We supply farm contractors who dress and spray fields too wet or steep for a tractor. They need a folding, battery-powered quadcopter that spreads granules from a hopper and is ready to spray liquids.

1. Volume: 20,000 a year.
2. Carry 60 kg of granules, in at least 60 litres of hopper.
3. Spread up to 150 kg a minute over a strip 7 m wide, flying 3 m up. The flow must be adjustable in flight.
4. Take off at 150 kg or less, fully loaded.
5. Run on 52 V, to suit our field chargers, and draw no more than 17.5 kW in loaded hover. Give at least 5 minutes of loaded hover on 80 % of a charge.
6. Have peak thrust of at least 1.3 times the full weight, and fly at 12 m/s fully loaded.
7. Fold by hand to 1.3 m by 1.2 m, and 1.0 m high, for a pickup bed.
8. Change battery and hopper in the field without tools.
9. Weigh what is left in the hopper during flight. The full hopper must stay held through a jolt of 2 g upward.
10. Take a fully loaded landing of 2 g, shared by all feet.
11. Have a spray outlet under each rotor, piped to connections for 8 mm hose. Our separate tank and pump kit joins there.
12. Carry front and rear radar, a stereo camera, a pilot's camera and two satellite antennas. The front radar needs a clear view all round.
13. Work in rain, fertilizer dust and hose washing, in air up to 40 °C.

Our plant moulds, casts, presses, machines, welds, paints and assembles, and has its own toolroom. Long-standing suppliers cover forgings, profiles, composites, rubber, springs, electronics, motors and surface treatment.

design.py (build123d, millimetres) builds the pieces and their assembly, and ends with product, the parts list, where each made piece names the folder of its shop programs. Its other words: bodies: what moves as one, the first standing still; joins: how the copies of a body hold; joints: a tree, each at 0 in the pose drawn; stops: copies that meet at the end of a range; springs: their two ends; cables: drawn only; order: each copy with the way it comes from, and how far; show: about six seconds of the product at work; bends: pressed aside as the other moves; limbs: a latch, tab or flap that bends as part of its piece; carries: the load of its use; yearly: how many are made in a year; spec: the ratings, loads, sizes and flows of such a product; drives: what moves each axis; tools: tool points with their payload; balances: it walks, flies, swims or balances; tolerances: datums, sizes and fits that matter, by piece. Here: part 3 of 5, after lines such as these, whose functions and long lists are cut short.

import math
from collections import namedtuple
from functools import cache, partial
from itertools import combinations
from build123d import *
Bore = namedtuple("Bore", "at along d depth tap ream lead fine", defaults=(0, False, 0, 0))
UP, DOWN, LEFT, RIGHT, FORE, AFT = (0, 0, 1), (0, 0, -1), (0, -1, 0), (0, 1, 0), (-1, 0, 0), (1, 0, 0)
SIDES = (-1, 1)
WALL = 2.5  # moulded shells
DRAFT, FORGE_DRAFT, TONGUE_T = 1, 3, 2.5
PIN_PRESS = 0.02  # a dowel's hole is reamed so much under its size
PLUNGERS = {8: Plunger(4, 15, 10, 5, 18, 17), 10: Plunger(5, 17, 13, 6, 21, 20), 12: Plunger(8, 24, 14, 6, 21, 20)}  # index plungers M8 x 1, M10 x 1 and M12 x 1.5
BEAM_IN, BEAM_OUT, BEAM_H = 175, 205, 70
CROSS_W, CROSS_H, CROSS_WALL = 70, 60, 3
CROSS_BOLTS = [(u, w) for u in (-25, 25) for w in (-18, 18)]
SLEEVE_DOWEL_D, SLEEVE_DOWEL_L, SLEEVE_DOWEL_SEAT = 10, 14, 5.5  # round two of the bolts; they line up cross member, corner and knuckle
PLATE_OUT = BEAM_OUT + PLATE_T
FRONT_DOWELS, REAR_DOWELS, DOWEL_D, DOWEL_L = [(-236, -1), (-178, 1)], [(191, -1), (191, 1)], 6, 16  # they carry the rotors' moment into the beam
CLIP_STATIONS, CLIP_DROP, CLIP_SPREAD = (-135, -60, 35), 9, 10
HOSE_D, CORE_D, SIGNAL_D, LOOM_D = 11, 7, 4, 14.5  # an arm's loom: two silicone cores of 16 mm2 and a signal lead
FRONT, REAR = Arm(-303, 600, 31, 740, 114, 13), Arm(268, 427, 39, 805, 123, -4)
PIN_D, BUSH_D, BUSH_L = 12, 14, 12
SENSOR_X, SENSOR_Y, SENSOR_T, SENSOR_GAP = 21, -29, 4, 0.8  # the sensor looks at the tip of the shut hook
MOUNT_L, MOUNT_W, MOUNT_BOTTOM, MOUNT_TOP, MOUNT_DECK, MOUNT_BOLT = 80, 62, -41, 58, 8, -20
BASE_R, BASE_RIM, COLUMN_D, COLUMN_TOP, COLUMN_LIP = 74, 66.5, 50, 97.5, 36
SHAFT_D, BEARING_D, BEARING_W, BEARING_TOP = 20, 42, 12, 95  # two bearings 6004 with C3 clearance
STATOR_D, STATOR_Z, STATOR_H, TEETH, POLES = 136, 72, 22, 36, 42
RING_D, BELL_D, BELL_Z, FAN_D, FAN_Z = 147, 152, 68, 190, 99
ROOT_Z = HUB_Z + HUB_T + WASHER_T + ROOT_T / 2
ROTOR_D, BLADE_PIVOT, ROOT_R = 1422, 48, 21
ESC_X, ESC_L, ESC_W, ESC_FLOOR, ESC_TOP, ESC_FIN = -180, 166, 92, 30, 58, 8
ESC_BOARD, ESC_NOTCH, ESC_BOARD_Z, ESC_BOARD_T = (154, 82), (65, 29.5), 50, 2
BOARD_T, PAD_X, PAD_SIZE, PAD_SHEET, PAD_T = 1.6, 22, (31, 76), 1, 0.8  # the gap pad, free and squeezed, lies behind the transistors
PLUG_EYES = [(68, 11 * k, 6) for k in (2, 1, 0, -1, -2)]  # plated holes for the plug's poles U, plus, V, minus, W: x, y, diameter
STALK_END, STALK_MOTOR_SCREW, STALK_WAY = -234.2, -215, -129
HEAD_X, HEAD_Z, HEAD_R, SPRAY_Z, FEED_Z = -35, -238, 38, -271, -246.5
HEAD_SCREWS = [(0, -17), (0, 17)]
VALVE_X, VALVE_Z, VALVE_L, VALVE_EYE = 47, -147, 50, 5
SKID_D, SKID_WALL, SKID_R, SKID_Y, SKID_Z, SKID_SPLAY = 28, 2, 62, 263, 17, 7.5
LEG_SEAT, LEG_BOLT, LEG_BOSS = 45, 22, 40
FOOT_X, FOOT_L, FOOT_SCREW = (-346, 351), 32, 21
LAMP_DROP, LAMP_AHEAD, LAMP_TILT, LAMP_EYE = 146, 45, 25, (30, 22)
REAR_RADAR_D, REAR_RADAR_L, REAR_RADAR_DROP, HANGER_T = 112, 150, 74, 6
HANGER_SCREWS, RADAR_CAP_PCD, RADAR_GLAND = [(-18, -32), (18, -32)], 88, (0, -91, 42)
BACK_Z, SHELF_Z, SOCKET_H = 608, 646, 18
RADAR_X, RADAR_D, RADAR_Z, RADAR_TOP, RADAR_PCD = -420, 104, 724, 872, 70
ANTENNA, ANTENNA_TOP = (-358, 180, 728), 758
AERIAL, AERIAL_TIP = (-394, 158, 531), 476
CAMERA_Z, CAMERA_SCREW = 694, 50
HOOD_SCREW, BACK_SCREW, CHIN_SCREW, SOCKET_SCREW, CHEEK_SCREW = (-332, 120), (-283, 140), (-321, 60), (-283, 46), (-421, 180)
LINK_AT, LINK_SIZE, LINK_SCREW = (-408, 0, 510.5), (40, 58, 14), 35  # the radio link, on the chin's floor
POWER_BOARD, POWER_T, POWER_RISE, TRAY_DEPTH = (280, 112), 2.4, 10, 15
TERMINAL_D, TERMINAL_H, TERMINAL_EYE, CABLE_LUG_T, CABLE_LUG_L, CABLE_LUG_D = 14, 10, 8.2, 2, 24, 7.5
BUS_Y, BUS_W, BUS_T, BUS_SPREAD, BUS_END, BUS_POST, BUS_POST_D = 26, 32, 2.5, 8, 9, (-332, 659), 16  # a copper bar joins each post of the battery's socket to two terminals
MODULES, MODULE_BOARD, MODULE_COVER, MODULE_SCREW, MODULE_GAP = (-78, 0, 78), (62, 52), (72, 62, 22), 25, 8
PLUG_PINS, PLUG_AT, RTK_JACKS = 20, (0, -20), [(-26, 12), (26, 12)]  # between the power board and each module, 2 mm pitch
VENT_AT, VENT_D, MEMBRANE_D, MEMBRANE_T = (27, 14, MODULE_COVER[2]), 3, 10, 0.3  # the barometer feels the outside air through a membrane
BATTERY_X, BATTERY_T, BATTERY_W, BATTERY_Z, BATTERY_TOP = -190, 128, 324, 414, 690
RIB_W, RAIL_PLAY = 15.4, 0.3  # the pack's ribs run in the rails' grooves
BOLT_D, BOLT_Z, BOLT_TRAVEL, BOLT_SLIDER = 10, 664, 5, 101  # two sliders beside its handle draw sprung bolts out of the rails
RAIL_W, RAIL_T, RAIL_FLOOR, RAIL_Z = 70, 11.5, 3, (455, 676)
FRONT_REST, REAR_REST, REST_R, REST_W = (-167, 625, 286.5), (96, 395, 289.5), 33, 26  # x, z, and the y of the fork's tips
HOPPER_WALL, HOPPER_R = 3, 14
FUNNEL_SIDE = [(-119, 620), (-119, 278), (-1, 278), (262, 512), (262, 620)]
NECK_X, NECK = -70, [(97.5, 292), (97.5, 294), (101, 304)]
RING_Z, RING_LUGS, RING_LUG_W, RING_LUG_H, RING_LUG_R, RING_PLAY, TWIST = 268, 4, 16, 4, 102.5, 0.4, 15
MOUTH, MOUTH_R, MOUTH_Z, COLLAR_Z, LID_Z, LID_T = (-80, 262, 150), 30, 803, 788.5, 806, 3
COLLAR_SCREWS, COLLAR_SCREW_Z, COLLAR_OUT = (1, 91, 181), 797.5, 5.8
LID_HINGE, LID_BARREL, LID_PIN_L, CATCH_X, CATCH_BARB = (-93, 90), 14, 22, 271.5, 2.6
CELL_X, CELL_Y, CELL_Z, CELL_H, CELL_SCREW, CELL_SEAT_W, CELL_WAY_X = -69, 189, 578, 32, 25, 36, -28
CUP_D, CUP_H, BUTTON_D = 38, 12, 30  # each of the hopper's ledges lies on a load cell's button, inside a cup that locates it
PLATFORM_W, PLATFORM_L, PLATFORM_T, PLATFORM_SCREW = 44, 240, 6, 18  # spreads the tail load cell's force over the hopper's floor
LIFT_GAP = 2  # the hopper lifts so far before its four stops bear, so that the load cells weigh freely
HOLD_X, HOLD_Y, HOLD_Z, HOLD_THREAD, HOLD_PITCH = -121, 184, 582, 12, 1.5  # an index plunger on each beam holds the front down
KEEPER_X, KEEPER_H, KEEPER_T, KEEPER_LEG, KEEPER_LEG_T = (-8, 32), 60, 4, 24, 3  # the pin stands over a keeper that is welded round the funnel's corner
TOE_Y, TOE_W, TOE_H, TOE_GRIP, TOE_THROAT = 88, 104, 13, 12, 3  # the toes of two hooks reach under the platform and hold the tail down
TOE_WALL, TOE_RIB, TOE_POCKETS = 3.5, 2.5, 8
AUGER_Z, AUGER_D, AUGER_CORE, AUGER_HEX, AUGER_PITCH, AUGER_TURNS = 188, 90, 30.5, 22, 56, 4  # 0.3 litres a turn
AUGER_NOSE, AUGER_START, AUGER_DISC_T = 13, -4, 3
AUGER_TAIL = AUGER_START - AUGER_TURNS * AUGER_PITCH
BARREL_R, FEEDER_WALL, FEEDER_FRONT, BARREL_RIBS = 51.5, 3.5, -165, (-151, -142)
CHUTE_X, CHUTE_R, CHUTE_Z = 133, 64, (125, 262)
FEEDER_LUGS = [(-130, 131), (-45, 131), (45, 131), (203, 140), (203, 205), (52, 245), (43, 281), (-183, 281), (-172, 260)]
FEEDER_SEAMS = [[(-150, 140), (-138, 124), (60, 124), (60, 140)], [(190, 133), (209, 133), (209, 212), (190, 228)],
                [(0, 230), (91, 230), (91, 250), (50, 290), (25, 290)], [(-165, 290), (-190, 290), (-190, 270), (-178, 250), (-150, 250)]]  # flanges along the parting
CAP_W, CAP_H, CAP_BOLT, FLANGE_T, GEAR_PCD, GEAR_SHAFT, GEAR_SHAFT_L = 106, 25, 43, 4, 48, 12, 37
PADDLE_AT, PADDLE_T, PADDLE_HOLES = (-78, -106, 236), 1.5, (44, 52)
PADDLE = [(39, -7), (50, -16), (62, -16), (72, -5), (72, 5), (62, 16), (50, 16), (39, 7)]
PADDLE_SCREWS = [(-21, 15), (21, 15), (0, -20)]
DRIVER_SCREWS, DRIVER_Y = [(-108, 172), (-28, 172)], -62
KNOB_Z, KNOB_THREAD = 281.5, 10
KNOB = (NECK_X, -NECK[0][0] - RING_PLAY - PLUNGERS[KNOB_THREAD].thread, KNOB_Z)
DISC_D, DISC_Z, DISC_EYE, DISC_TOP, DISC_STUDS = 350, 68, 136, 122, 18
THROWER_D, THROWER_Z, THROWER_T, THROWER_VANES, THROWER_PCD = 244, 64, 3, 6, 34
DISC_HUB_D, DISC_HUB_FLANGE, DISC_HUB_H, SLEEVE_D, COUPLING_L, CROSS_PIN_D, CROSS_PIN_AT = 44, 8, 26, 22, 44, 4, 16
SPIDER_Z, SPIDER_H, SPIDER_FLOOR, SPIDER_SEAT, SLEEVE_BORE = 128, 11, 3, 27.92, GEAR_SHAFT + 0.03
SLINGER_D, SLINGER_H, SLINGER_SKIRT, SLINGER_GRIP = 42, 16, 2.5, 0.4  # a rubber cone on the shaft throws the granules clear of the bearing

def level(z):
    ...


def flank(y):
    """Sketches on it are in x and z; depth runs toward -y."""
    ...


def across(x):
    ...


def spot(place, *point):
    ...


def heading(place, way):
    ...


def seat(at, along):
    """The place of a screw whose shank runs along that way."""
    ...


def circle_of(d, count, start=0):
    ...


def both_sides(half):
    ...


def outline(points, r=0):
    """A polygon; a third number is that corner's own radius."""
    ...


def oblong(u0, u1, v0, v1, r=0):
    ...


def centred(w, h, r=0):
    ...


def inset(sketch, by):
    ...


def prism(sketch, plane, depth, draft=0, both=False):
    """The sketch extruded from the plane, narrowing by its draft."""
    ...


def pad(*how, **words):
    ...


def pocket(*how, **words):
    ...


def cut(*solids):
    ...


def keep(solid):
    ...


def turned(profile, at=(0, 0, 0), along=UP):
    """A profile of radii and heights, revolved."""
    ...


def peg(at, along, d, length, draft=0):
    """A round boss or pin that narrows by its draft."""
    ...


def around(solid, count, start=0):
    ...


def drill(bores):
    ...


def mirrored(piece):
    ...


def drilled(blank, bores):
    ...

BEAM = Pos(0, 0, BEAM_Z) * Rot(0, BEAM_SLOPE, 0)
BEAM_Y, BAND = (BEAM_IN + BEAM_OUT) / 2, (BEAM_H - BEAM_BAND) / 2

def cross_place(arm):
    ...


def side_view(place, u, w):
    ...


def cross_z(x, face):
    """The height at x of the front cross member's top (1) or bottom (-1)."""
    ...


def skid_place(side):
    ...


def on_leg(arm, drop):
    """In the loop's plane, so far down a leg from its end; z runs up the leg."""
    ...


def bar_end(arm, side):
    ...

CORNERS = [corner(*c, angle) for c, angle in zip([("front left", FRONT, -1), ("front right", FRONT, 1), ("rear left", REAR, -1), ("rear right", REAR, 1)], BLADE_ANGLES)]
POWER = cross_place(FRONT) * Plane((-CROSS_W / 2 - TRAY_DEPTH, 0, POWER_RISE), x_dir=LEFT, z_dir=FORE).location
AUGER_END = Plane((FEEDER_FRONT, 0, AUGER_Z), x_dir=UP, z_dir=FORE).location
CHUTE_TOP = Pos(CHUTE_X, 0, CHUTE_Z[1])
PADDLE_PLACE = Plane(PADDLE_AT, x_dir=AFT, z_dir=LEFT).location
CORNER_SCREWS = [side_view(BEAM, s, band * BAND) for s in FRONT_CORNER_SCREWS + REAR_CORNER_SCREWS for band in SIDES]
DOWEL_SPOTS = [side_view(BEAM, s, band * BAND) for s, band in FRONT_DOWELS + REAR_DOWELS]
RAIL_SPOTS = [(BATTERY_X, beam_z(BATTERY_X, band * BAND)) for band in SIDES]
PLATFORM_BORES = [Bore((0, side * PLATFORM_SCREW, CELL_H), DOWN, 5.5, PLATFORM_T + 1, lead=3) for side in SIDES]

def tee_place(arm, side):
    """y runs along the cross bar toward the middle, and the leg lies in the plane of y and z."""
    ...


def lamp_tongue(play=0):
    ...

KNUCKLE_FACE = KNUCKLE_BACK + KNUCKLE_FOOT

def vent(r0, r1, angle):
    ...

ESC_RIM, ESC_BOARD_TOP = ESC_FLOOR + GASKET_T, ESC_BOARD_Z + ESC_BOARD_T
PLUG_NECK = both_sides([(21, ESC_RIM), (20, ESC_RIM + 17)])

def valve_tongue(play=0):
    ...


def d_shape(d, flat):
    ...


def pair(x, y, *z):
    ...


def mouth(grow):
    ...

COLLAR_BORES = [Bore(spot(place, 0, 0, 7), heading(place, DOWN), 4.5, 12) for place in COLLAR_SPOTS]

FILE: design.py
def neck_ring_moulding():
    (r, top), under = NECK[0], RING_Z + RING_LUG_H
    with BuildPart() as piece:
        add(around(prism(oblong(r - 2, RING_LUG_R + 1, -RING_LUG_W / 2, RING_LUG_W / 2), level(RING_Z), RING_LUG_H + 1, 15), RING_LUGS, 180 / RING_LUGS))
        keep(turned([(0, RING_Z), (RING_LUG_R, RING_Z), (RING_LUG_R - 0.1, under - 0.5), (r - 2, under + 0.2), (0, under + 0.2)]))
        add(turned([(r - HOPPER_WALL + 0.25, RING_Z), (r + 0.25, RING_Z), (r, top), (r - HOPPER_WALL, top)]))
    return piece.part


RING_BORES = [Bore((0, -NECK[0][0] - 1, KNOB_Z), RIGHT, PLUNGERS[KNOB_THREAD].pin + 0.2, 6)]


def make_neck_ring():
    return drilled(neck_ring_moulding(), RING_BORES)


def make_hopper_cup():
    r, bore = CUP_D / 2, BUTTON_D / 2 + 0.5
    with BuildPart() as piece:
        add(turned([(bore, 0), (r - 0.3, 0), (r, -CUP_H), (r - 1.5, -CUP_H), (bore + 0.15, 3 - CUP_H)]))
    return piece.part


def make_hopper_keeper():
    """The plate lies on the funnel's flank, and the leg on its front; either end may be the top."""
    (fore, aft), half, draft = KEEPER_X, KEEPER_H / 2, 0.6
    root = HOPPER_R * math.tan(math.radians(draft))
    with BuildPart() as piece:
        pad(oblong(root - KEEPER_LEG_T, root, -half, half), Plane.XY, -KEEPER_LEG, draft)
        keep(prism(outline(both_sides([(half - 12, -KEEPER_LEG, 3), (half + 4, 0)])), Plane.YZ, KEEPER_LEG_T, both=True))
        pad(outline([(fore, half), (HOPPER_R, half), (aft, half - 8), (aft, 8 - half), (HOPPER_R, -half), (fore, -half)], 3), Plane.XY, KEEPER_T, DRAFT)
    return piece.part


def funnel_floor(w):
    """The point of the funnel's sloping floor that lies so high over the tail load cell's foot, as seen from there."""
    back = (cross_place(REAR) * Pos(0, 0, CROSS_H / 2)).inverse()
    (u0, w0), (u1, w1) = (side_view(back, *p) for p in FUNNEL_SIDE[2:4])
    return u0 + (u1 - u0) * (w - w0) / (w1 - w0), w


TOE_TOP = CELL_H - PLATFORM_T - LIFT_GAP
TOE_SOLE = TOE_TOP - TOE_H


def make_hopper_hook():
    """A wedge under the funnel's floor, cored from below between ribs."""
    heel, crest = funnel_floor(TOE_SOLE + 2), funnel_floor(CELL_H)
    throat, tip = -PLATFORM_W / 2 - TOE_THROAT, TOE_GRIP - PLATFORM_W / 2
    side = [(heel[0], 0), heel, crest, (throat - 0.5, CELL_H), (throat, TOE_TOP, 2), (tip - 4, TOE_TOP), (tip, TOE_TOP - 1.5), (tip, 0)]
    pitch = (TOE_W - TOE_RIB) / TOE_POCKETS
    with BuildSketch() as room:
        add(inset(outline([p[:2] for p in side]), TOE_WALL))
        fillet(room.vertices(), 1)
    with BuildPart() as cores:
        for k in range(TOE_POCKETS):
            y = k * pitch - TOE_W / 2
            pad(oblong(heel[0] + 2 * TOE_WALL, tip - TOE_WALL, y + TOE_RIB, y + pitch), level(TOE_SOLE), CELL_H - TOE_SOLE, DRAFT)
        keep(prism(room.sketch, Plane.XZ, TOE_W, both=True))
    with BuildPart() as piece:
        pad(oblong(heel[0], tip, -TOE_W / 2, TOE_W / 2, 2), level(TOE_SOLE), CELL_H - TOE_SOLE, DRAFT)
        keep(prism(outline(side), Plane.XZ, TOE_W, both=True))
        cut(cores.part)
    return piece.part


def under_catch():
    return prism(oblong(CATCH_X - CATCH_BARB, CATCH_X + 1, -10, 10), level(LID_Z + LID_T + 0.1), COLLAR_Z - LID_Z - LID_T - 0.1, -0.6)


def collar_moulding():
    (x0, x1, half), rim, pin_x = MOUTH, COLLAR_Z, LID_HINGE[0]
    barb = LID_Z + LID_T + 0.1
    with BuildPart() as piece:
        for _, y in pair(*LID_HINGE):
            for side in SIDES:
                pad(oblong(pin_x - 5.3, x0 - 4, y + side * LID_BARREL / 2, y + side * (LID_PIN_L / 2 + 0.1)), level(rim), LID_Z + 5 - rim, 0.6)  # hinge lugs
        keep(prism(outline([(pin_x - 6, rim), (pin_x - 5, LID_Z + 4.9, 4), (pin_x + 4.5, LID_Z + 4.9, 4), (pin_x + 5, LID_Z - 0.5), (x0, LID_Z - 0.5), (x0, rim)]), flank(200), 400))
        pad(mouth(COLLAR_OUT), level(rim), LID_Z - rim, DRAFT)
        pocket(mouth(3), level(rim), MOUTH_Z - rim, DRAFT)
        pocket(mouth(-8), level(MOUTH_Z), LID_Z - MOUTH_Z)
        for out in SIDES:
            for x in COLLAR_SCREWS:
                add([prism(oblong(x + u - 1.2, x + u + 1.2, out * half, out * (half + 4)), level(MOUTH_Z), -10, 0.6) for u in (-4, 4)])  # ribs that bear on the mouth
            pad(oblong(x1 + 5, CATCH_X + 1, out * 12, out * 19), level(rim), 3)
        pad(oblong(CATCH_X, CATCH_X + 2, -20, 20), level(rim), barb + 6 - rim, 0.6)  # the lid's catch
        pad(outline([(CATCH_X + 1, barb), (CATCH_X - CATCH_BARB, barb), (CATCH_X - CATCH_BARB, barb + 0.5), (CATCH_X + 1, barb + 5.6)]), flank(10), 20)
    return piece.part


LID_BORES = [Bore((x, y + math.copysign(LID_PIN_L / 2, y), LID_Z), (0, -math.copysign(1, y), 0), 4.2, LID_PIN_L + 1) for x, y in pair(*LID_HINGE)]


def make_hopper_collar():
    return drilled(collar_moulding(), LID_BORES + COLLAR_BORES)


def lid_moulding():
    (x0, x1, half), end = MOUTH, LID_BARREL / 2 - 0.4
    with BuildPart() as piece:
        pad(mouth(-11), level(LID_Z), -9, 2)
        pocket(mouth(-13.2), level(LID_Z - 9), 9, DRAFT)
        add([prism(oblong(x - 0.9, x + 0.9, 12.5 - half, half - 12.5), level(LID_Z), -6, 2) for x in range(x0 + 57, x1, 57)])
        pad(mouth(5.4), level(LID_Z), LID_T)
        pad(oblong(x1, CATCH_X - 0.5, -45, 45, 3), level(LID_Z), LID_T)
        for x, y in pair(*LID_HINGE):
            pad(oblong(x - 3.5, x0, y - end + 0.5, y + end - 0.5), level(LID_Z), LID_T)
            add([turned([(0, end - 3), (4, end - 2.9), (4, end - 0.1), (0, end)], (x, y, LID_Z), way) for way in (LEFT, RIGHT)])
    return piece.part


def make_hopper_lid():
    return drilled(lid_moulding(), LID_BORES)


# ---------------------------------------------------------------- spreader

CAP_BOLTS = [(x, y) for x in (-CAP_BOLT, CAP_BOLT) for y in (-CAP_BOLT, CAP_BOLT)]
COLLAR_TOP, COLLAR_BORE = NECK[0][1] - 1, RING_LUG_R + RING_PLAY


def feeder_form(wall=0):
    """Throat, barrel and chute; with wall, the way that the granules take."""
    (low, high), past, rib, floor = CHUTE_Z, wall / 2, NECK[0][0] + RING_PLAY, RING_Z - 0.2
    if wall:
        collar = [(42, AUGER_Z - 4), (rib - HOPPER_WALL, floor - 0.4), (COLLAR_BORE, floor)]
        for z in (RING_Z + RING_LUG_H, COLLAR_TOP - 3):
            collar += [(COLLAR_BORE, z - 0.5), (rib, z), (rib, z + 3), (COLLAR_BORE, z + 3.5)]
    else:
        collar = [(46.2, AUGER_Z - 4), (rib - 1, floor - FEEDER_WALL - 0.4), (COLLAR_BORE + FEEDER_WALL, floor - FEEDER_WALL + 0.4, 2), (COLLAR_BORE + FEEDER_WALL, COLLAR_TOP)]
    with BuildPart() as form:
        add(peg((FEEDER_FRONT - past, 0, AUGER_Z), AFT, 2 * (BARREL_R - wall), CHUTE_X - FEEDER_FRONT - 10))
        add(turned([(0, AUGER_Z - 4), *collar, (0, collar[-1][1])], (NECK_X, 0, 0)))
        add(turned([(0, low - 2 - past), (CHUTE_R - 3 - wall, low - 2 - past), (CHUTE_R - wall, SPIDER_Z), (CHUTE_R - wall, 215), (BARREL_R + 0.5 - wall, 249), (BARREL_R + 0.5 - wall, high + past), (0, high + past)], (CHUTE_X, 0, 0)))
    return form.part


def feeder_bounds():
    return prism(outline([(-220, 100), (62, 100), (62, CHUTE_Z[0] - 0.5), (230, CHUTE_Z[0] - 0.5), (230, COLLAR_TOP), (-220, COLLAR_TOP)]), flank(0), 130, 0.6)


def spider_ears(play=0):
    """They lie in notches on the feeder's parting"""
    return around(prism(oblong(CHUTE_R - FEEDER_WALL - 1, CHUTE_R + 10 * play, -2 - play, 2 + play), Plane.XY, 3 + play), 2)


def ear_notches():
    return [Pos(CHUTE_X, 0, SPIDER_Z) * ear for ear in spider_ears(0.1)]


def key_hole():
    """The coupling's set screw is reached through it"""
    return peg((CHUTE_X + 40, 0, COUPLING_Z + COUPLING_SCREW), AFT, 4.5, 14)


def lug_notches(driven):
    """Cut along the mould's pull; the right half is drawn as the left, and mirrored."""
    room, notches = peg((NECK_X, 0, RING_Z + 1), UP, 2 * COLLAR_BORE, 30), []
    for angle in (180 / RING_LUGS, 180 - 180 / RING_LUGS):
        lug = Rot(0, 0, angle + (TWIST if driven else -TWIST))
        xs = [NECK_X + spot(lug, r, side * RING_LUG_W / 2).X for r in (NECK[0][0] - 0.5, RING_LUG_R) for side in SIDES]
        notches.append(prism(oblong(min(xs) - 1.6, max(xs) + 1.6, RING_Z - 5, COLLAR_TOP + 5), flank(0), COLLAR_BORE + 1, 0.6) & room)
    return notches


def feeder_half(driven):
    """driven: the left half, which carries the paddle's motor, the driver and the lock knob."""
    lugs = [(x, 0, z) for x, z in FEEDER_LUGS]
    flange = outline(both_sides([(CAP_W / 2 - 0.6, -CAP_W / 2, 9), (CAP_W / 2, 0), (CAP_W / 2 - 0.6, CAP_W / 2, 9)]))
    turret = Plane((PADDLE_AT[0], -40, PADDLE_AT[2]), x_dir=AFT, z_dir=LEFT)
    with BuildPart() as piece:
        add(feeder_form())
        for end in (AUGER_END, CHUTE_TOP):
            add(end * (prism(flange, Plane.XY, -6) & prism(outline(both_sides([(60, 0), (60, 0.15 - FLANGE_T), (0.01, -0.45 - FLANGE_T)])), across(-60), 120)))
        add([turned([(0, -1.6), (BARREL_R - 1, -1.6), (BARREL_R + 2, -1), (BARREL_R + 2, 1), (BARREL_R - 1, 1.6), (0, 1.6)], (x, 0, AUGER_Z), AFT) for x in BARREL_RIBS])
        add([peg(at, LEFT, 15, 3, DRAFT) for at in lugs])
        for seam in FEEDER_SEAMS:
            pad(outline(seam), flank(0), 3, DRAFT)
        for z in (RING_Z + 5, COLLAR_TOP - 3):
            add(Pos(NECK_X, 0, 0) * (prism(oblong(-119, 119, z - 1.6, z + 1.6), flank(0), 50, 0.6) & prism(outline(both_sides([(119, 0), (118.8, -3), (94, -48)])), level(z - 2), 4)))  # gussets
        if driven:
            pad(oblong(-30, 30, -29, 32, 10), turret, -40 - PADDLE_AT[1], DRAFT)
            add([peg((x, DRIVER_Y, z), RIGHT, 7.5, 18, -DRAFT) for x, z in DRIVER_SCREWS])
            add(peg(KNOB, RIGHT, KNOB_THREAD + 6, PLUNGERS[KNOB_THREAD].thread, -DRAFT))
        else:
            add([peg(at, LEFT, 7.5, 11, DRAFT) for at in lugs])
        cut(feeder_form(FEEDER_WALL))
        cut(*ear_notches(), key_hole(), *lug_notches(driven))
        keep(feeder_bounds())
        cut(*[end * peg((x, y, 0), DOWN, 4.5, 5) for end in (AUGER_END, CHUTE_TOP) for x, y in CAP_BOLTS])
        cut(*[peg(at, LEFT, 3.8, 3) if driven else peg(at, LEFT, 2.9, 11, 0.5) for at in lugs])
        if driven:
            pocket(oblong(-27, 27, -26, 29, 7), turret, -43 - PADDLE_AT[1], DRAFT)
            add([PADDLE_PLACE * peg((x, y, -2), DOWN, 7, 9, DRAFT) for x, y in PADDLE_SCREWS])
            cut(PADDLE_PLACE * peg((0, 0, 0), DOWN, 14.2, 3), *[PADDLE_PLACE * peg((x, y, 0), DOWN, 2.9, 11, 0.5) for x, y in PADDLE_SCREWS])
            cut(*[peg((x, DRIVER_Y, z), RIGHT, 2.9, 12, 0.5) for x, z in DRIVER_SCREWS], knob_hole())
    return piece.part


def knob_hole():
    return peg(KNOB, RIGHT, KNOB_THREAD - 1.6, PLUNGERS[KNOB_THREAD].thread, 0.5)


KNOB_BORES = [Bore(KNOB, RIGHT, KNOB_THREAD, 20, 17, fine=1)]


def make_feeder_left():
    return drilled(feeder_half(True), KNOB_BORES)


def make_feeder_right():
    return mirrored(feeder_half(False))

def make_motor_cap():
    """Closes barrel or chute, and carries a gear motor and its lip seal."""
    with BuildPart() as piece:
        pad(centred(CAP_W, CAP_W, 9), Plane.XY, FLANGE_T, DRAFT)
        add(turned([(0, 0), (50, 0), (49, 14, 3), (39, CAP_H, 3), (0, CAP_H)]))
        cut(turned([(0, 0), (47, 0), (46, 12.8), (37.7, CAP_H - 3), (14.2, CAP_H - 3), (14, CAP_H - 10), (11, CAP_H - 10), (11, CAP_H - 3), (7, CAP_H - 3), (7, CAP_H), (0, CAP_H)]))
        cut(*[peg((x, y, 0), UP, 4.6, FLANGE_T, 0.6) for x, y in CAP_BOLTS], *[peg((x, y, CAP_H), DOWN, 4.5, 3) for x, y in circle_of(GEAR_PCD, 3)])
    return piece.part


AUGER_SEAT = CAP_H - GEAR_SHAFT_L  # where the motor's shaft ends


def make_auger_flight():
    """One turn; four in a row make the screw, so that each leaves its mould endwise"""
    core, tip, p = AUGER_CORE / 2, AUGER_D / 2, AUGER_PITCH
    with BuildPart() as half:
        with BuildLine() as path:
            Helix(p, p / 2, core)
        with BuildSketch(Plane.XZ):
            Polygon((8, -p - 1), (core - 0.6, -p - 1), (core, -1.8), (tip, -1.2), (tip, 1.2), (core, 1.8), (core - 0.6, p + 1), (8, p + 1), align=None)
        sweep(path=path.line, is_frenet=True)
    with BuildPart() as piece:
        add([half.part, Pos(0, 0, p / 2) * Rot(0, 0, 180) * half.part])
        keep(prism(centred(2 * AUGER_D, 2 * AUGER_D), Plane.XY, p))
        pocket(hexagon(AUGER_HEX + 0.3), level(p / 2), p / 2, -0.6, both=True)
    return piece.part


def make_auger_disc():
    """Keeps the granules off the lip seal."""
    with BuildPart() as piece:
        add(peg((0, 0, 0), UP, AUGER_D + 3, AUGER_DISC_T))
        pocket(hexagon(AUGER_HEX + 0.3), Plane.XY, AUGER_DISC_T)
    return piece.part


AUGER_SHAFT_END, AUGER_SCREW_Z = AUGER_TAIL + 0.6, AUGER_START + AUGER_DISC_T + 2.5  # the end screw presses the row against the set screw
AUGER_BORES = [Bore((0, 0, AUGER_NOSE), DOWN, SLEEVE_BORE, AUGER_NOSE - AUGER_SEAT + 2, ream=True), Bore((0, AUGER_HEX / 2, AUGER_SCREW_Z), LEFT, 5, 10, 8),
               Bore((0, 0, AUGER_SHAFT_END), UP, 6, 18, 15)]


def make_auger_shaft():
    with BuildPart() as piece:
        pad(hexagon(AUGER_HEX), level(AUGER_SHAFT_END), AUGER_NOSE - AUGER_SHAFT_END)
        drill(AUGER_BORES)
    return piece.part


def make_auger_cap():
    with BuildPart() as piece:
        add(turned([(3.2, 0), (AUGER_CORE / 2 - 0.5, 0), (AUGER_CORE / 2 - 0.6, -4, 2), (3.3, -4)]))
    return piece.part


def make_paddle():
    with BuildPart() as piece:
        extrude(outline(PADDLE, 2), PADDLE_T)
        with Locations(*[(x, 0) for x in PADDLE_HOLES]):
            Hole(1.6)
    return piece.part


def spider_moulding():
    r, rough = CHUTE_R - FEEDER_WALL, SPIDER_SEAT / 2 - 0.3
    with BuildPart() as piece:
        add(turned([(r - 3, 0), (r, 0), (r, SPIDER_FLOOR), (r - 0.15, SPIDER_H), (r - 2.8, SPIDER_H)]))
        add(turned([(12, 0), (17.5, 0), (17.3, SPIDER_H), (rough, SPIDER_H), (rough - 0.15, SPIDER_FLOOR), (12, SPIDER_FLOOR)]))
        add(around(prism(oblong(16, r - 1.5, -1.6, 1.6), Plane.XY, SPIDER_H - SLINGER_SKIRT - 1, DRAFT), 3))
        add(spider_ears())
    return piece.part


def make_spider():
    """Holds the disc shaft's lower bearing, a 6001, in the chute's mouth."""
    with BuildPart() as piece:
        add(spider_moulding())
        cut(peg((0, 0, SPIDER_FLOOR), UP, SPIDER_SEAT, SPIDER_H), peg((0, 0, SPIDER_H), DOWN, SPIDER_SEAT + 1, 1, 45))
    return piece.part


def make_slinger():
    r, bore = SLINGER_D / 2, (GEAR_SHAFT - SLINGER_GRIP) / 2
    with BuildPart() as piece:
        add(turned([(bore, 0), (8.4, 0), (8.7, 8.2), (9.7, 8.2), (r - 2.8, 0), (r - 2.6, -SLINGER_SKIRT), (r, -SLINGER_SKIRT), (r - 0.2, 1.5), (bore + 1.5, SLINGER_H), (bore, SLINGER_H)]))
    return piece.part


SHAFT_FOOT, SHAFT_TOP = THROWER_Z + THROWER_T, CHUTE_Z[1] + AUGER_SEAT - 1
DISC_SHAFT_BORES = [Bore((0, -GEAR_SHAFT / 2, z), RIGHT, CROSS_PIN_D - PIN_PRESS, GEAR_SHAFT + 2, ream=True) for z in (SHAFT_FOOT + CROSS_PIN_AT, SHAFT_TOP - 10)]


def make_disc_shaft():
    with BuildPart() as piece:
        add(peg((0, 0, SHAFT_FOOT), UP, GEAR_SHAFT, SHAFT_TOP - SHAFT_FOOT))
        drill(DISC_SHAFT_BORES)
    return piece.part


COUPLING_Z, COUPLING_SCREW = SHAFT_TOP - 21, 26
COUPLING_BORES = [Bore((0, -SLEEVE_D / 2, SHAFT_TOP - 10 - COUPLING_Z), RIGHT, CROSS_PIN_D, SLEEVE_D + 2, ream=True), Bore((SLEEVE_D / 2, 0, COUPLING_SCREW), FORE, 5, 10, 8)]


def make_coupling():
    return drilled(ring(SLEEVE_BORE, SLEEVE_D, COUPLING_L), COUPLING_BORES)


DISC_HUB_BORES = [Bore((0, -SLEEVE_D / 2, CROSS_PIN_AT), RIGHT, CROSS_PIN_D, SLEEVE_D + 2, ream=True), *[Bore((x, y, 0), UP, 4, DISC_HUB_FLANGE + 4, DISC_HUB_FLANGE + 2) for x, y in circle_of(THROWER_PCD, 3)]]


def make_disc_hub():
    bore = SLEEVE_BORE / 2
    with BuildPart() as piece:
        add(turned([(bore, 0), (DISC_HUB_D / 2, 0), (DISC_HUB_D / 2, DISC_HUB_FLANGE), (SLEEVE_D / 2, DISC_HUB_FLANGE, 0.4), (SLEEVE_D / 2, DISC_HUB_H), (bore, DISC_HUB_H)]))
        drill(DISC_HUB_BORES)
    return piece.part


DISH = [(DISC_EYE / 2, DISC_TOP - 3), (DISC_D / 2 - 28, DISC_Z + 9), (DISC_D / 2 - 2, DISC_Z), (DISC_D / 2, DISC_Z)]  # its underside


def make_disc_dish():
    r, z = DISC_D / 2 - 15, DISC_Z + 5
    with BuildPart() as piece:
        add(turned([(0, DISC_TOP - 0.1), *[(x, h + 2.9) for x, h in DISH], DISH[-1], (DISC_D / 2 - 1, DISC_Z - 20), (0, DISC_Z - 20)]))
        studs = around(turned([(0, -8), (6, -8, 4), (9, 8), (0, 8)], (r, 0, z)), DISC_STUDS, 10)
        cut(turned([(0, DISC_TOP + 1), (DISC_EYE / 2 - 0.1, DISC_TOP + 1), *DISH, (DISC_D / 2 + 5, DISC_Z), (DISC_D / 2 + 5, DISC_Z - 30), (0, DISC_Z - 30)]) - studs)
        cut(*around(turned([(0, -5.3), (3.8, -5.3, 1.5), (6.5, 9), (0, 9)], (r, 0, z)), DISC_STUDS, 10))
    return piece.part


def make_disc_thrower():
    top = THROWER_Z + THROWER_T
    with BuildPart() as piece:
        add(around(prism(oblong(28, THROWER_D / 2 - 2, -1.6, 1.6), level(top), 55, 0.6), THROWER_VANES, 30))
        keep(turned([(0, top), (0, top + 12), (30, top + 12), *DISH[:2], (DISH[1][0], top)]))
        add(peg((0, 0, top), DOWN, THROWER_D, THROWER_T))
        add(turned([(THROWER_D / 2 - 3, THROWER_Z), (THROWER_D / 2 - 2.8, THROWER_Z - 2), (THROWER_D / 2 - 1, THROWER_Z - 2), (THROWER_D / 2 - 0.8, THROWER_Z)]))
        add(around(prism(oblong(26, THROWER_D / 2 - 2, -1, 1), level(THROWER_Z), -1.8, 2), THROWER_VANES))
        cut(*[peg((x, y, THROWER_Z), UP, 4.5, THROWER_T) for x, y in circle_of(THROWER_PCD, 3)])
    return piece.part


# ---------------------------------------------------------------- standard parts

SOCKET_HEAD = {3: (5.5, 2.5), 4: (7, 3), 5: (8.5, 4), 6: (10, 5), 8: (13, 6)}  # ISO 4762: head, key
LOCK_NUT = {4: (7, 3.2, 5), 5: (8, 4.7, 6.2), 6: (10, 5.2, 7), 10: (16, 8.4, 11.4), 20: (30, 18, 24)}  # ISO 7040: flats, hexagon, height
THIN_NUT = {8: (13, 4), 10: (16, 5)}  # ISO 4035: flats, height
TAPPING_HEAD = {2.9: (5.5, 2.4), 3.5: (6.6, 2.9)}
SHOULDER = {10: (8, 13, 16, 7, 5), 12: (10, 16, 18, 9, 6)}  # ISO 7379: thread, its length, head, its height, key


def ring(bore, d, length):
    with BuildPart() as piece:
        with BuildSketch():
            Circle(d / 2)
            Circle(bore / 2, mode=Mode.SUBTRACT)
        extrude(amount=length)
    return piece.part


def hexagon(flats):
    with BuildSketch() as shape:
        RegularPolygon(flats / 2, 6, major_radius=False)
    return shape.sketch


@cache
def socket_screw(d, length):
    head, key = SOCKET_HEAD[d]
    with BuildPart() as piece:
        add(turned([(0, -length), (0.4 * d, -length), (d / 2, 0.1 * d - length), (d / 2, 0), (head / 2, 0), (head / 2, 0.9 * d), (0.45 * head, d), (0, d)]))
        pocket(hexagon(key), level(d), -0.55 * d)
    return piece.part


def button_screw(d, length):
    with BuildPart() as piece:
        add(turned([(0, -length), (0.4 * d, -length), (d / 2, 0.1 * d - length), (d / 2, 0), (0.95 * d, 0), (0.86 * d, 0.22 * d), (0.4 * d, 0.55 * d), (0, 0.55 * d)]))
        pocket(hexagon((d + 1) / 2), level(0.55 * d), -0.32 * d)
    return piece.part


def countersunk_screw(d, length):
    with BuildPart() as piece:
        add(turned([(0, -length), (0.4 * d, -length), (d / 2, 0.1 * d - length), (d / 2, -0.62 * d), (1.12 * d, 0), (0, 0)]))
        pocket(hexagon((d + 1) / 2), Plane.XY, -0.4 * d)
    return piece.part


@cache
def tapping_screw(d, length):
    head, high = TAPPING_HEAD[d]
    with BuildPart() as piece:
        add(turned([(0, -length), (0.1 * d, -length), (d / 2, 0.8 * d - length), (d / 2, 0), (head / 2, 0), (head / 2, 0.58 * high), (head / 3, high), (0, high)]))
        cut(*around(prism(centred(d, 0.2 * d), level(high), -high / 2), 4)[:2])
    return piece.part


def set_screw(d, length):
    with BuildPart() as piece:
        add(turned([(0, -length), (0.35 * d, -length), (d / 2, 0.15 * d - length), (d / 2, 0), (0, 0)]))
        pocket(hexagon(d / 2), Plane.XY, -d / 2)
    return piece.part


def shoulder_screw(d, length):
    thread, reach, head, high, key = SHOULDER[d]
    r = d / 2 - 0.015
    with BuildPart() as piece:
        add(turned([(0, -reach), (thread / 2 - 0.8, -reach), (thread / 2, 0.8 - reach), (thread / 2, 0), (r - 0.3, 0), (r, 0.3), (r, length), (head / 2, length),
                    (head / 2, length + high - 0.7), (head / 2 - 0.7, length + high), (0, length + high)]))
        pocket(hexagon(key), level(length + high), -0.6 * high)
    return piece.part


def lock_nut(d):
    flats, hex_high, high = LOCK_NUT[d]
    with BuildPart() as piece:
        extrude(hexagon(flats), hex_high)
        add(peg((0, 0, hex_high), UP, 0.94 * flats, high - hex_high, 20))
        Hole(d / 2)
    return piece.part


def thin_nut(d):
    with BuildPart() as piece:
        extrude(hexagon(THIN_NUT[d][0]), THIN_NUT[d][1])
        Hole(d / 2)
    return piece.part


def dowel(d, length):
    return turned([(0, 0), (0.4 * d, 0), (d / 2, 0.1 * d), (d / 2, length - 0.1 * d), (0.4 * d, length), (0, length)])


def make_sleeve_dowel():
    with BuildPart() as piece:
        add(ring(8.2, SLEEVE_DOWEL_D, SLEEVE_DOWEL_L))
        chamfer(piece.edges().filter_by(GeomType.CIRCLE).group_by(SortBy.RADIUS)[-1], 0.3)
    return piece.part


def outer_ring(inner, d, width):
    """A ball bearing's outer ring, with its seals set back from the faces."""
    seal = (inner + d) / 4 + 0.5
    return turned([(inner / 2 + 0.05, 0.3), (seal, 0.3), (seal, 0), (d / 2, 0), (d / 2, width), (seal, width), (seal, width - 0.3), (inner / 2 + 0.05, width - 0.3)])


def make_hinge_bush():
    return turned([(PIN_D / 2 + 0.01, 1), (10, 1), (10, 0), (BUSH_D / 2, 0), (BUSH_D / 2, 1.6 - BUSH_L), (BUSH_D / 2 - 0.2, 1 - BUSH_L), (PIN_D / 2 + 0.01, 1 - BUSH_L)])


def grommet(cable, hole, length):
    return turned([(cable / 2, 1), (hole / 2 + 1, 1), (hole / 2 + 1, 0), (hole / 2, 0), (hole / 2, -length), (cable / 2, -length)])


def make_module_socket():
    with BuildPart() as piece:
        with BuildSketch():
            Rectangle(PLUG_PINS, 4)
            with GridLocations(2, 2, PLUG_PINS // 2, 2):
                Rectangle(1, 1, mode=Mode.SUBTRACT)
        extrude(amount=5.6)
    return piece.part


def make_power_terminal():
    with BuildPart() as piece:
        add([peg((0, 0, 0), UP, TERMINAL_D, TERMINAL_H), peg((0, 0, 0), DOWN, TERMINAL_EYE - 0.2, POWER_T + 0.6)])
        cut(peg((0, 0, TERMINAL_H), DOWN, 6, TERMINAL_H))
    return piece.part


def make_cable_lug():
    r, barrel = CABLE_LUG_D / 2, 11
    with BuildPart() as piece:
        extrude(outline([(-6, -6, 5.9), (6, -6), (16, -2), (16, 2), (6, 6), (-6, 6, 5.9)]), CABLE_LUG_T)
        Hole(3.2)
        add(turned([(0, barrel + 5), (r - 1.5, barrel + 5), (r, barrel), (r, 0), (0, 0)], (CABLE_LUG_L, 0, r + 0.05), FORE))
        cut(peg((CABLE_LUG_L, 0, r), FORE, 5.5, barrel))
    return piece.part


def make_o_ring():
    with BuildPart() as piece:
        Torus(27.5, 2.5)
    return piece.part


# ---------------------------------------------------------------- bought units

def make_stator():
    """A wound stack on a spoked hub"""
    r = STATOR_D / 2
    with BuildPart() as piece:
        with BuildSketch(level(STATOR_Z)):
            Circle(53)
            Circle(COLUMN_D / 2, mode=Mode.SUBTRACT)
            add(around(vent(31, 44, 20), 6), mode=Mode.SUBTRACT)
            with PolarLocations(r - 9, TEETH):
                Rectangle(16, 4.4)
            with PolarLocations(r - 1.2, TEETH):
                Rectangle(2, 9.4)
        extrude(amount=STATOR_H)
        with BuildSketch(level(STATOR_Z - 3)):
            with PolarLocations(r - 8.4, TEETH):
                Rectangle(11, 8.8)
        extrude(amount=STATOR_H + 6)
    return piece.part


def make_magnet_ring():
    with BuildPart() as piece:
        with BuildSketch(level(STATOR_Z - 1)):
            Circle(RING_D / 2 - 0.03)
            Circle(RING_D / 2 - 2.2, mode=Mode.SUBTRACT)
            with PolarLocations(STATOR_D / 2 + 2.3, POLES):
                Rectangle(3, 8.6)
        extrude(amount=STATOR_H + 2)
    return piece.part


def make_controller_plug():
    x = ESC_L / 2
    with BuildPart() as piece:
        pad(outline(PLUG_NECK), across(x - 4), 5)
        pad(oblong(-27, 27, ESC_RIM, ESC_BOARD_Z, 1), across(x - 3.4), -22)
        add([peg((u, y, ESC_BOARD_Z), UP, d - 0.2, ESC_BOARD_T + 0.8) for u, y, d in PLUG_EYES])
        pad(oblong(-25, 25, ESC_RIM, ESC_RIM + 23, 4), across(x + 0.1), 23, 2)
        cut(*[prism(oblong(x + 7, x + 19, y - 1.5, y + 1.5), level(ESC_RIM + 21), 3) for y in (-14, -7, 0, 7, 14)])
    return piece.part


def make_thermal_pad():
    return prism(centred(*PAD_SIZE), level(ESC_BOARD_TOP), PAD_SHEET)


def make_vent_membrane():
    with BuildPart() as piece:
        add(peg((0, 0, 0), UP, MEMBRANE_D, MEMBRANE_T))
    return piece.part


def make_latch_sensor():
    return prism(centred(12, 14, 1), Plane.XY, SENSOR_T)


SPRAY_MOTOR_TOP = HEAD_Z + 42


def make_atomizer_motor():
    with BuildPart() as piece:
        add(turned([(0, HEAD_Z), (25, HEAD_Z), (25, SPRAY_MOTOR_TOP - 3), (22, SPRAY_MOTOR_TOP), (0, SPRAY_MOTOR_TOP)]))
        for side in SIDES:
            pocket(oblong(-20, 20, side * 23, side * 30), level(HEAD_Z + 12), 40)
        cut(peg((0, 0, HEAD_Z), UP, 8.06, 30), *[peg((x, y, HEAD_Z), UP, 3, 7) for x, y in HEAD_SCREWS], *[peg((0, side * 23, STALK_MOTOR_SCREW), (0, -side, 0), 3, 7) for side in SIDES])
    return piece.part


def make_atomizer_shaft():
    with BuildPart() as piece:
        add(peg((0, 0, SPRAY_Z + 8), UP, 8, HEAD_Z + 29.9 - SPRAY_Z - 8))
        pad(d_shape(6, 2.5), level(SPRAY_Z + 0.3), 7.7)
        add(peg((0, 0, SPRAY_Z - 8), UP, 5, 9))
    return piece.part


def make_valve():
    with BuildPart() as piece:
        add(turned([(2.5, -VALVE_L / 2), (4.5, -VALVE_L / 2), (4.5, -21), (8.5, -21), (8.5, 21), (4.5, 21), (4.5, VALVE_L / 2), (2.5, VALVE_L / 2)]))
        add([turned([(0, -11), (8, -11), (11, -7), (11, 23), (0, 23)], along=FORE), Pos(-VALVE_X, 0, -VALVE_Z) * valve_tongue()])
        cut(peg((VALVE_EYE - VALVE_X, -1, 0), RIGHT, 3.7, 5))
        Hole(2.5)
    return piece.part


def load_cell(head, bores=()):
    with BuildPart() as piece:
        extrude(centred(64, CELL_SEAT_W, 4), 5)
        pad(centred(38, 42, 4), level(5), 12)
        add([peg((0, 0, 17), UP, 18, 2), head])
        with Locations(*[(side * CELL_SCREW, 0) for side in SIDES]):
            Hole(2.75)
        for bore in bores:
            cut(peg(bore.at, DOWN, 5, CELL_H - 18))
    return piece.part


def make_load_cell():
    return load_cell(turned([(0, 19), (BUTTON_D / 2, 19), (BUTTON_D / 2, CELL_H, 3), (0, CELL_H)]))


def make_tail_load_cell():
    return load_cell(prism(centred(30, 2 * PLATFORM_SCREW + 14, 4), level(18.5), CELL_H - PLATFORM_T - 18.5), PLATFORM_BORES)


def make_hose_clip():
    with BuildPart() as piece:
        with BuildSketch(Plane.YZ):
            RectangleRounded(2 * (CLIP_SPREAD + CLIP_DROP), 2 * CLIP_DROP, 3)
            for side, d in zip(SIDES, (HOSE_D + 1, LOOM_D)):
                with Locations((side * CLIP_SPREAD, 0)):
                    Circle(d / 2, mode=Mode.SUBTRACT)
        extrude(amount=7, both=True)
        Hole(2.1)
    return piece.part


def make_hose_coupling():
    with BuildPart() as piece:
        add(turned([(4, -38), (6, -38), (6, -32), (7.5, -32), (7.5, -7.5), (6, -7.5), (6, 26), (4, 26)], along=AFT))
        add(peg((-20, 0, -5), DOWN, 12, 9))  # the branch to the pump, capped while spreading
    return piece.part


def make_work_lamp():
    """Shines along -x; the clamp grips its tongue."""
    with BuildPart() as piece:
        pad(centred(44, 92, 7), across(-14), 10)
        pad(centred(30, 88, 4), across(-4), 11)
        add([prism(oblong(-4, 7, -21, 21), level(z - 1.5), 3) for z in range(-36, 37, 8)])
        add(lamp_tongue())
        cut(peg((LAMP_EYE[0], -1, LAMP_EYE[1]), RIGHT, 3.7, 5), *[peg((-14, y, z), AFT, 12, 2, 40) for y in (-8, 8) for z in range(-32, 33, 16)])
    return piece.part


def make_rear_radar():
    """The screws of its end cap lie in wells, but for the two that carry the hanger."""
    r, half = REAR_RADAR_D / 2, REAR_RADAR_L / 2
    wells = [seat((x, 2 - half, z), RIGHT) for x, z in circle_of(RADAR_CAP_PCD, 6) if z < 1]
    with BuildPart() as piece:
        add(turned([(0, -half), (r - 2, -half, 5), (r - 1, half - 16), (r, half - 16), (r, half - 5, 1), (r - 4, half - 5), (r - 4, half, 1.5), (34, half), (33, half + 26, 3), (0, half + 26)], along=LEFT))
        add(peg(RADAR_GLAND, DOWN, 11, 12))
        cut(*[well * ring(5.5, 8, 2) for well in wells], *[well * prism(hexagon(2.5), Plane.XY, 2) for well in wells])
        cut(*[peg((x, side * half, REAR_RADAR_DROP + z), (0, -side, 0), 4, 9) for x, z in HANGER_SCREWS for side in SIDES])
    return piece.part


def make_front_radar():
    r, high = RADAR_D / 2, RADAR_TOP - RADAR_Z
    with BuildPart() as piece:
        add(turned([(0, 0), (r + 1, 0), (r + 1, 20), (r + 2, 20), (r + 2, 26), (r, 27), (r - 2, high, 6), (0, high)]))
        cut(*[peg((x, y, 0), UP, 4, 10) for x, y in circle_of(RADAR_PCD, 3)])
    return piece.part


def make_antenna():
    high = ANTENNA_TOP - ANTENNA[2]
    return turned([(0, -10), (5, -10), (5, 0), (19, 0), (18, high, 3), (0, high)])


def make_aerial():
    long = AERIAL[2] - AERIAL_TIP
    return turned([(0, -9), (4, -9), (4, 0), (8, 0), (8, 4), (5, 6), (4, long, 2), (0, long)])


def make_stereo_camera():
    with BuildPart() as piece:
        extrude(outline(both_sides([(72, -17, 3), (94, -6, 6), (94, 15, 8)])), 20, taper=5)
        add([turned([(0, 18), (9, 18), (9, 22), (5, 25), (0, 26)], (x, 3, 0)) for x in (-80, 80)])
        cut(*[peg((x, 1, 20), DOWN, 14, 2, 30) for x in (-36, 36)], *[peg((side * CAMERA_SCREW, 0, 0), UP, 4, 10) for side in SIDES])
    return piece.part


def make_pilot_camera():
    with BuildPart() as piece:
        extrude(centred(58, 36, 7), 16, taper=14)
        add(turned([(0, -10), (5, -10), (5, 2), (9, 2), (9, 19), (0, 21)]))
    return piece.part


def make_link_unit():
    long, wide, high = LINK_SIZE
    with BuildPart() as piece:
        extrude(centred(14, 2 * LINK_SCREW + 10, 4), 3)
        extrude(centred(long, wide, 4), high)
        add([prism(oblong(3 - long / 2, long / 2 - 3, y - 1, y + 1), level(high), 5) for y in range(-24, 25, 6)])
        with Locations(*pair(0, LINK_SCREW)):
            Hole(1.9)
    return piece.part


CONTACT_ROW, GUIDE_PINS = (-24, -16, 16, 24), (-32, 32)


def contact_blades():
    """Pointed blades, and two longer pins that lead the floating insert."""
    blade = prism(outline(both_sides([(1, 0), (1, 14), (0.3, 16)])), across(-12), 24)
    return [*[Pos(0, y, SOCKET_H) * blade for y in CONTACT_ROW], *[turned([(0, 0), (3, 0), (3, 17), (1, 22), (0, 22)], (0, y, SOCKET_H)) for y in GUIDE_PINS]]


def contact_slots():
    slot = prism(outline(both_sides([(2.5, 0), (1.05, 2.5), (1.05, 16.5)])), across(-13), 26)
    return [*[Pos(0, y, SOCKET_H) * slot for y in CONTACT_ROW], *[turned([(0, 0), (4.6, 0), (3.1, 2.5), (3.1, 23), (0, 23)], (0, y, SOCKET_H)) for y in GUIDE_PINS]]


POST_EYES = pair(BUS_POST[0] - SOCKET_SCREW[0], BUS_Y, BUS_POST[1] - SHELF_Z)


def make_battery_socket():
    with BuildPart() as piece:
        extrude(centred(30, 108, 5), 4)
        extrude(centred(38, 76, 4), SOCKET_H)
        add(contact_blades())
        for x, y, z in POST_EYES:
            add(peg((0, y, SOCKET_H / 2), FORE, BUS_POST_D, BUS_END - x))
            pocket(oblong(x - 10, x + 10, y - 10, y + 10), level(z), 5)
            cut(peg((x, y, z), DOWN, 6, 10))
        with Locations(*pair(0, SOCKET_SCREW[1])):
            Hole(2.25)
    return piece.part


def make_battery():
    """It hangs on the rails by its lugs."""
    half, thick, floor = BATTERY_W / 2, BATTERY_T / 2, BEAM_IN - RAIL_FLOOR - RAIL_PLAY
    with BuildPart() as piece:
        pad(centred(BATTERY_T - 8, BATTERY_W - 4, 6), level(BATTERY_Z + 4), BATTERY_TOP - BATTERY_Z - 6)
        for z in (BATTERY_Z, BATTERY_TOP - 32):
            for side in SIDES:
                pad(oblong(-thick, thick, side * (half - 46), side * half, 7), level(z), 32)  # corner bumpers
        rib = [(half, BATTERY_Z + 32), (half + 6, BATTERY_Z + 44), (half + 6, RAIL_SPOTS[1][1] + 6), (floor, RAIL_SPOTS[1][1] + 20), (floor, BATTERY_TOP)]  # lower down it clears the rail's screws
        pad(outline(both_sides(rib)), across(-RIB_W / 2), RIB_W)
        pad(centred(50, 2 * BEAM_IN - 2, 3), level(RAIL_Z[1]), BATTERY_TOP - RAIL_Z[1])
        pad(oblong(-thick - 48, -40, -52, 52, 6), level(SHELF_Z + SOCKET_H + 0.5), BATTERY_TOP - SHELF_Z - SOCKET_H)
        pad(outline([(-75, 0), (-60, 26, 8), (60, 26, 8), (75, 0), (60, 0), (52, 15, 4), (-52, 15, 4), (-60, 0)]), Plane((-13, 0, BATTERY_TOP - 3), x_dir=RIGHT, z_dir=AFT), 26)  # handle
        cut(*[Pos(SOCKET_SCREW[0] - BATTERY_X, 0, SHELF_Z) * slot for slot in contact_slots()])
        pocket(centred(76, 108, 12), level(BATTERY_TOP), -20, 10)  # room for the fingers
        cut(*around(peg((0, BOLT_SLIDER - 5 - BOLT_TRAVEL, BOLT_Z), RIGHT, BOLT_D + 0.1, 90), 2))
        cut(*around(prism(oblong(-3.05, 3.05, BOLT_SLIDER - 3 - BOLT_TRAVEL, BOLT_SLIDER + 3), level(BOLT_Z), BATTERY_TOP - BOLT_Z), 2))
        cell = prism(outline([(4, 0), (24, -20), (24, 20)]), level(BATTERY_Z + 4), 4)
        cut(*[Pos(x, y, 0) * c for x in (-27, 27) for y in (-81, -27, 27, 81) for c in around(cell, 4)])  # ribbed underside
        cut(*[prism(oblong(side * (thick - 6), side * thick, y - 3, y + 3), level(BATTERY_Z + 40), 170) for side in SIDES for y in range(-100, 101, 25)])
    return piece.part


def make_battery_bolt():
    start, tip, top = BOLT_SLIDER - 5, BEAM_IN - RAIL_FLOOR - RAIL_PLAY + BOLT_TRAVEL, BATTERY_TOP + 0.1
    with BuildPart() as piece:
        add(peg((0, start, BOLT_Z), RIGHT, BOLT_D, tip - start))
        split(bisect_by=Plane((0, tip, BOLT_Z + 3.5), z_dir=(0, -5, 3)))  # the rail's end pushes it back
        pad(oblong(-3, 3, BOLT_SLIDER - 3, BOLT_SLIDER + 3), level(BOLT_Z), top - BOLT_Z)
        pad(oblong(-14, 14, BOLT_SLIDER - 10, BOLT_SLIDER + 10, 4), level(top), 8, 12)
    return piece.part


PLUG_BODY, PLUG_LUG, DUST_CAP = Pos(10, 0, -14) * Rot(0, 103, 0), 3, (60, 0, 46)

def make_payload_plug():
    """Its lug lies under the first hose clip's screw, and its dust cap hangs on a strap."""
    x, _, z = DUST_CAP
    strap = outline([(4, 88), (x + 1, 88, 16), (x + 1, z + 17), (x - 1, z + 17), (x - 1, 86, 14), (4, 86)])
    with BuildPart() as piece:
        add(PLUG_BODY * turned([(0, 0), (8, 0), (13, 12), (13, 24), (17, 24), (17, 46), (14, 48), (13, 66), (7, 90), (0, 90)]))
        add(PLUG_BODY * prism(strap, flank(2.5), 5))
        add(PLUG_BODY * turned([(0, 16), (8, 16), (8, 0), (10, 0), (10, 18, 1.5), (0, 18)], DUST_CAP))
        pad(outline([(-7, 0), (26, 0), (26, -10), (16, -10), (12, -PLUG_LUG), (-7, -PLUG_LUG)]), flank(6), 12)
        cut(peg((0, 0, 0), DOWN, 4.3, PLUG_LUG))
    return piece.part


def make_hopper_pad():
    with BuildPart() as piece:
        extrude(centred(42, 44, 3), 3)
        add(turned([(0, 0), (4, 0), (4, HOPPER_WALL + 0.1), (4.7, HOPPER_WALL + 0.1), (2.5, 8), (0, 8)], along=DOWN))
    return piece.part


def arm_catch(high):
    grip = WALL + 0.2
    return turned([(0, -6), (1.5, -6), (2.6, -grip), (2, -grip), (2, 0), (6.5, 0), (6.5, high, 4), (0, high)])


GEAR_MOTOR_L = 68


def make_gear_motor():
    with BuildPart() as piece:
        add(turned([(0, 0), (35, 0), (35, 6), (31, 7), (31, 30), (35, 31), (35, 48), (31, 54), (10, 54), (9, GEAR_MOTOR_L), (0, GEAR_MOTOR_L)]))
        add([peg((x, y, 28), UP, 9, 24) for x, y in circle_of(68, 4, 45)])
        cut(peg((0, 0, 0), UP, GEAR_SHAFT + 0.06, 26), *[peg((x, y, 0), UP, 4, 9) for x, y in circle_of(GEAR_PCD, 3)])
    return piece.part


def make_gear_shaft():
    with BuildPart() as piece:
        add(peg((0, 0, -11.5), UP, GEAR_SHAFT, 37.4))
        pad(d_shape(GEAR_SHAFT, 5), level(-GEAR_SHAFT_L), GEAR_SHAFT_L - 11.5)
        cut(peg((0, 0, -GEAR_SHAFT_L), UP, 5, 12))
    return piece.part


def make_lip_seal():
    return turned([(7, 0), (11, 0), (11, 7), (9.5, 7), (9.5, 1.6), (8, 1.6), (7.6, 6), (6, 5), (6, 4.5)])


def make_paddle_motor():
    with BuildPart() as piece:
        extrude(centred(56, 52, 9), 3)
        add(turned([(0, -3), (7, -3), (7, 3), (15.5, 3), (15.5, 28, 3), (0, 28)]))
        cut(peg((0, 0, -3), UP, 8.06, 20), *[peg((x, y, 0), UP, 3.8, 3) for x, y in PADDLE_SCREWS])
    return piece.part


def make_paddle_shaft():
    with BuildPart() as piece:
        add(peg((0, 0, 16.9), DOWN, 8, 16.9 + PADDLE_HOLES[1] + 5))
        pocket(oblong(-5, 5, 0, 5), level(1 - PADDLE[0][0]), -30)
        cut(*[peg((0, 0, -z), LEFT, 3, 5) for z in PADDLE_HOLES])
    return piece.part


def make_spreader_driver():
    half = (DRIVER_SCREWS[1][0] - DRIVER_SCREWS[0][0]) / 2
    with BuildPart() as piece:
        extrude(oblong(-half - 6, half + 6, -35, 25, 8), 3)
        pad(oblong(5.5 - half, half - 5.5, -34, 24, 6), level(3), 15, 4)
        add([prism(oblong(-29, 29, y - 1, y + 1), level(18), 27) for y in range(-29, 20, 6)])  # cooling fins, along the line of flight
        with Locations((-half, 0), (half, 0)):
            Hole(1.9)
    return piece.part


def plunger_body(d):
    size = PLUNGERS[d]
    with BuildPart() as piece:
        extrude(hexagon(size.flats), size.hexagon)
        add(turned([(0, 0), (d / 2, 0), (d / 2, size.thread - 0.6), (d / 2 - 0.6, size.thread), (0, size.thread)], along=DOWN))
        Hole(size.pin / 2 + 0.03)
    return piece.part


def plunger_knob(d):
    size = PLUNGERS[d]
    pin, r, tip, low, high = size.pin / 2, size.knob / 2, -size.thread - size.pin, size.hexagon, size.knob_h
    return turned([(0, tip), (0.85 * pin, tip), (pin, tip + 0.15 * pin), (pin, low), (0.6 * r, low), (0.6 * r, low + 0.35 * high, 4), (r, low + 0.55 * high, 2), (r, low + high, 0.5 * r), (0, low + high)])


# ---------------------------------------------------------------- where each copy stands

HERE, OVER = Location(), Rot(180, 0, 0)
AXLES = (FRONT, REAR)
SKIDS = [skid_place(side) for side in SIDES]
LEG_BOLTS = [skid * on_leg(arm, LEG_BOLT) for skid in SKIDS for arm in AXLES]
FEET = [Pos(x, side * SKID_Y, SKID_Z) for side in SIDES for x in FOOT_X]
TEES = [tee_place(arm, side) for arm in AXLES for side in SIDES]
BARS = [Plane((bar_end(arm, 1).X, 0, bar_end(arm, 1).Z), x_dir=heading(tee_place(arm, -1), AFT), z_dir=heading(tee_place(arm, -1), UP)).location for arm in AXLES]
LAMPS = [skid * on_leg(FRONT, LAMP_DROP) for skid in SKIDS]
RESTS = [Pos(REAR_REST[0], 0, 0) * Rot(0, 0, turn) for turn in (0, 180)]
HANGERS = [Pos(BARS[1].position) * Rot(0, 0, turn) * Pos(0, -REAR_RADAR_L / 2, 0) for turn in (0, 180)]
CELLS = [Pos(at) for at in pair(CELL_X, CELL_Y, CELL_Z)] + [cross_place(REAR) * Pos(0, 0, CROSS_H / 2)]
KEEPER_Z = HOLD_Z - PLUNGERS[HOLD_THREAD].pin / 2 - LIFT_GAP - KEEPER_H / 2
CLIPS = [BEAM * Pos(s, side * BEAM_Y, -BEAM_H / 2 - CLIP_DROP) for side in SIDES for s in CLIP_STATIONS]
ENDS, AUGER = (AUGER_END, CHUTE_TOP), AUGER_END * Rot(0, 0, -90)
HEAD = Pos(HEAD_X, 0, 0)
ROOTS = [Rot(0, 0, turn) * Pos(BLADE_PIVOT, 0, ROOT_Z) for turn in (0, 180)]
BEARINGS = [Pos(0, 0, z) for z in (BEARING_TOP - BEARING_W, MOUNT_TOP)]
PADDLE_BLADE = PADDLE_PLACE * Plane((0, 0, 0), x_dir=DOWN, z_dir=RIGHT).location
DRIVER = Plane(((DRIVER_SCREWS[0][0] + DRIVER_SCREWS[1][0]) / 2, DRIVER_Y, DRIVER_SCREWS[0][1]), x_dir=AFT, z_dir=LEFT).location
PAYLOAD_PLUG = CLIPS[0] * Pos(0, 0, -CLIP_DROP)
RADIO = POWER * Pos(MODULES[0], 0, POWER_T)


def on_arms(frame, *places, corners=CORNERS):
    return [getattr(c, frame) * place for c in corners for place in places or [HERE]]


def on_beams(spots, y):
    return [seat((x, side * y, z), (0, -side, 0)) for side in SIDES for x, z in spots]


def in_wells(screw, face):
    return [seat(at, (0, 0, -face)) for at in pair(*screw, cross_z(screw[0], face) + 3 * face)]


AT = {
    "Left beam": [BEAM * Pos(0, -BEAM_Y, 0)], "Right beam": [BEAM * Pos(0, BEAM_Y, 0)],
    "Front cross member": [cross_place(FRONT)], "Rear cross member": [cross_place(REAR)],
    "Corner screw": on_beams(CORNER_SCREWS, PLATE_OUT), "Corner dowel": on_beams(DOWEL_SPOTS, PLATE_OUT - DOWEL_L),
    "Front knuckle": on_arms("knuckle", corners=CORNERS[:2]), "Rear knuckle": on_arms("knuckle", corners=CORNERS[2:]),
    "Knuckle bolt": on_arms("knuckle", *[seat((KNUCKLE_FACE, u, w), FORE) for u, w in CROSS_BOLTS]),
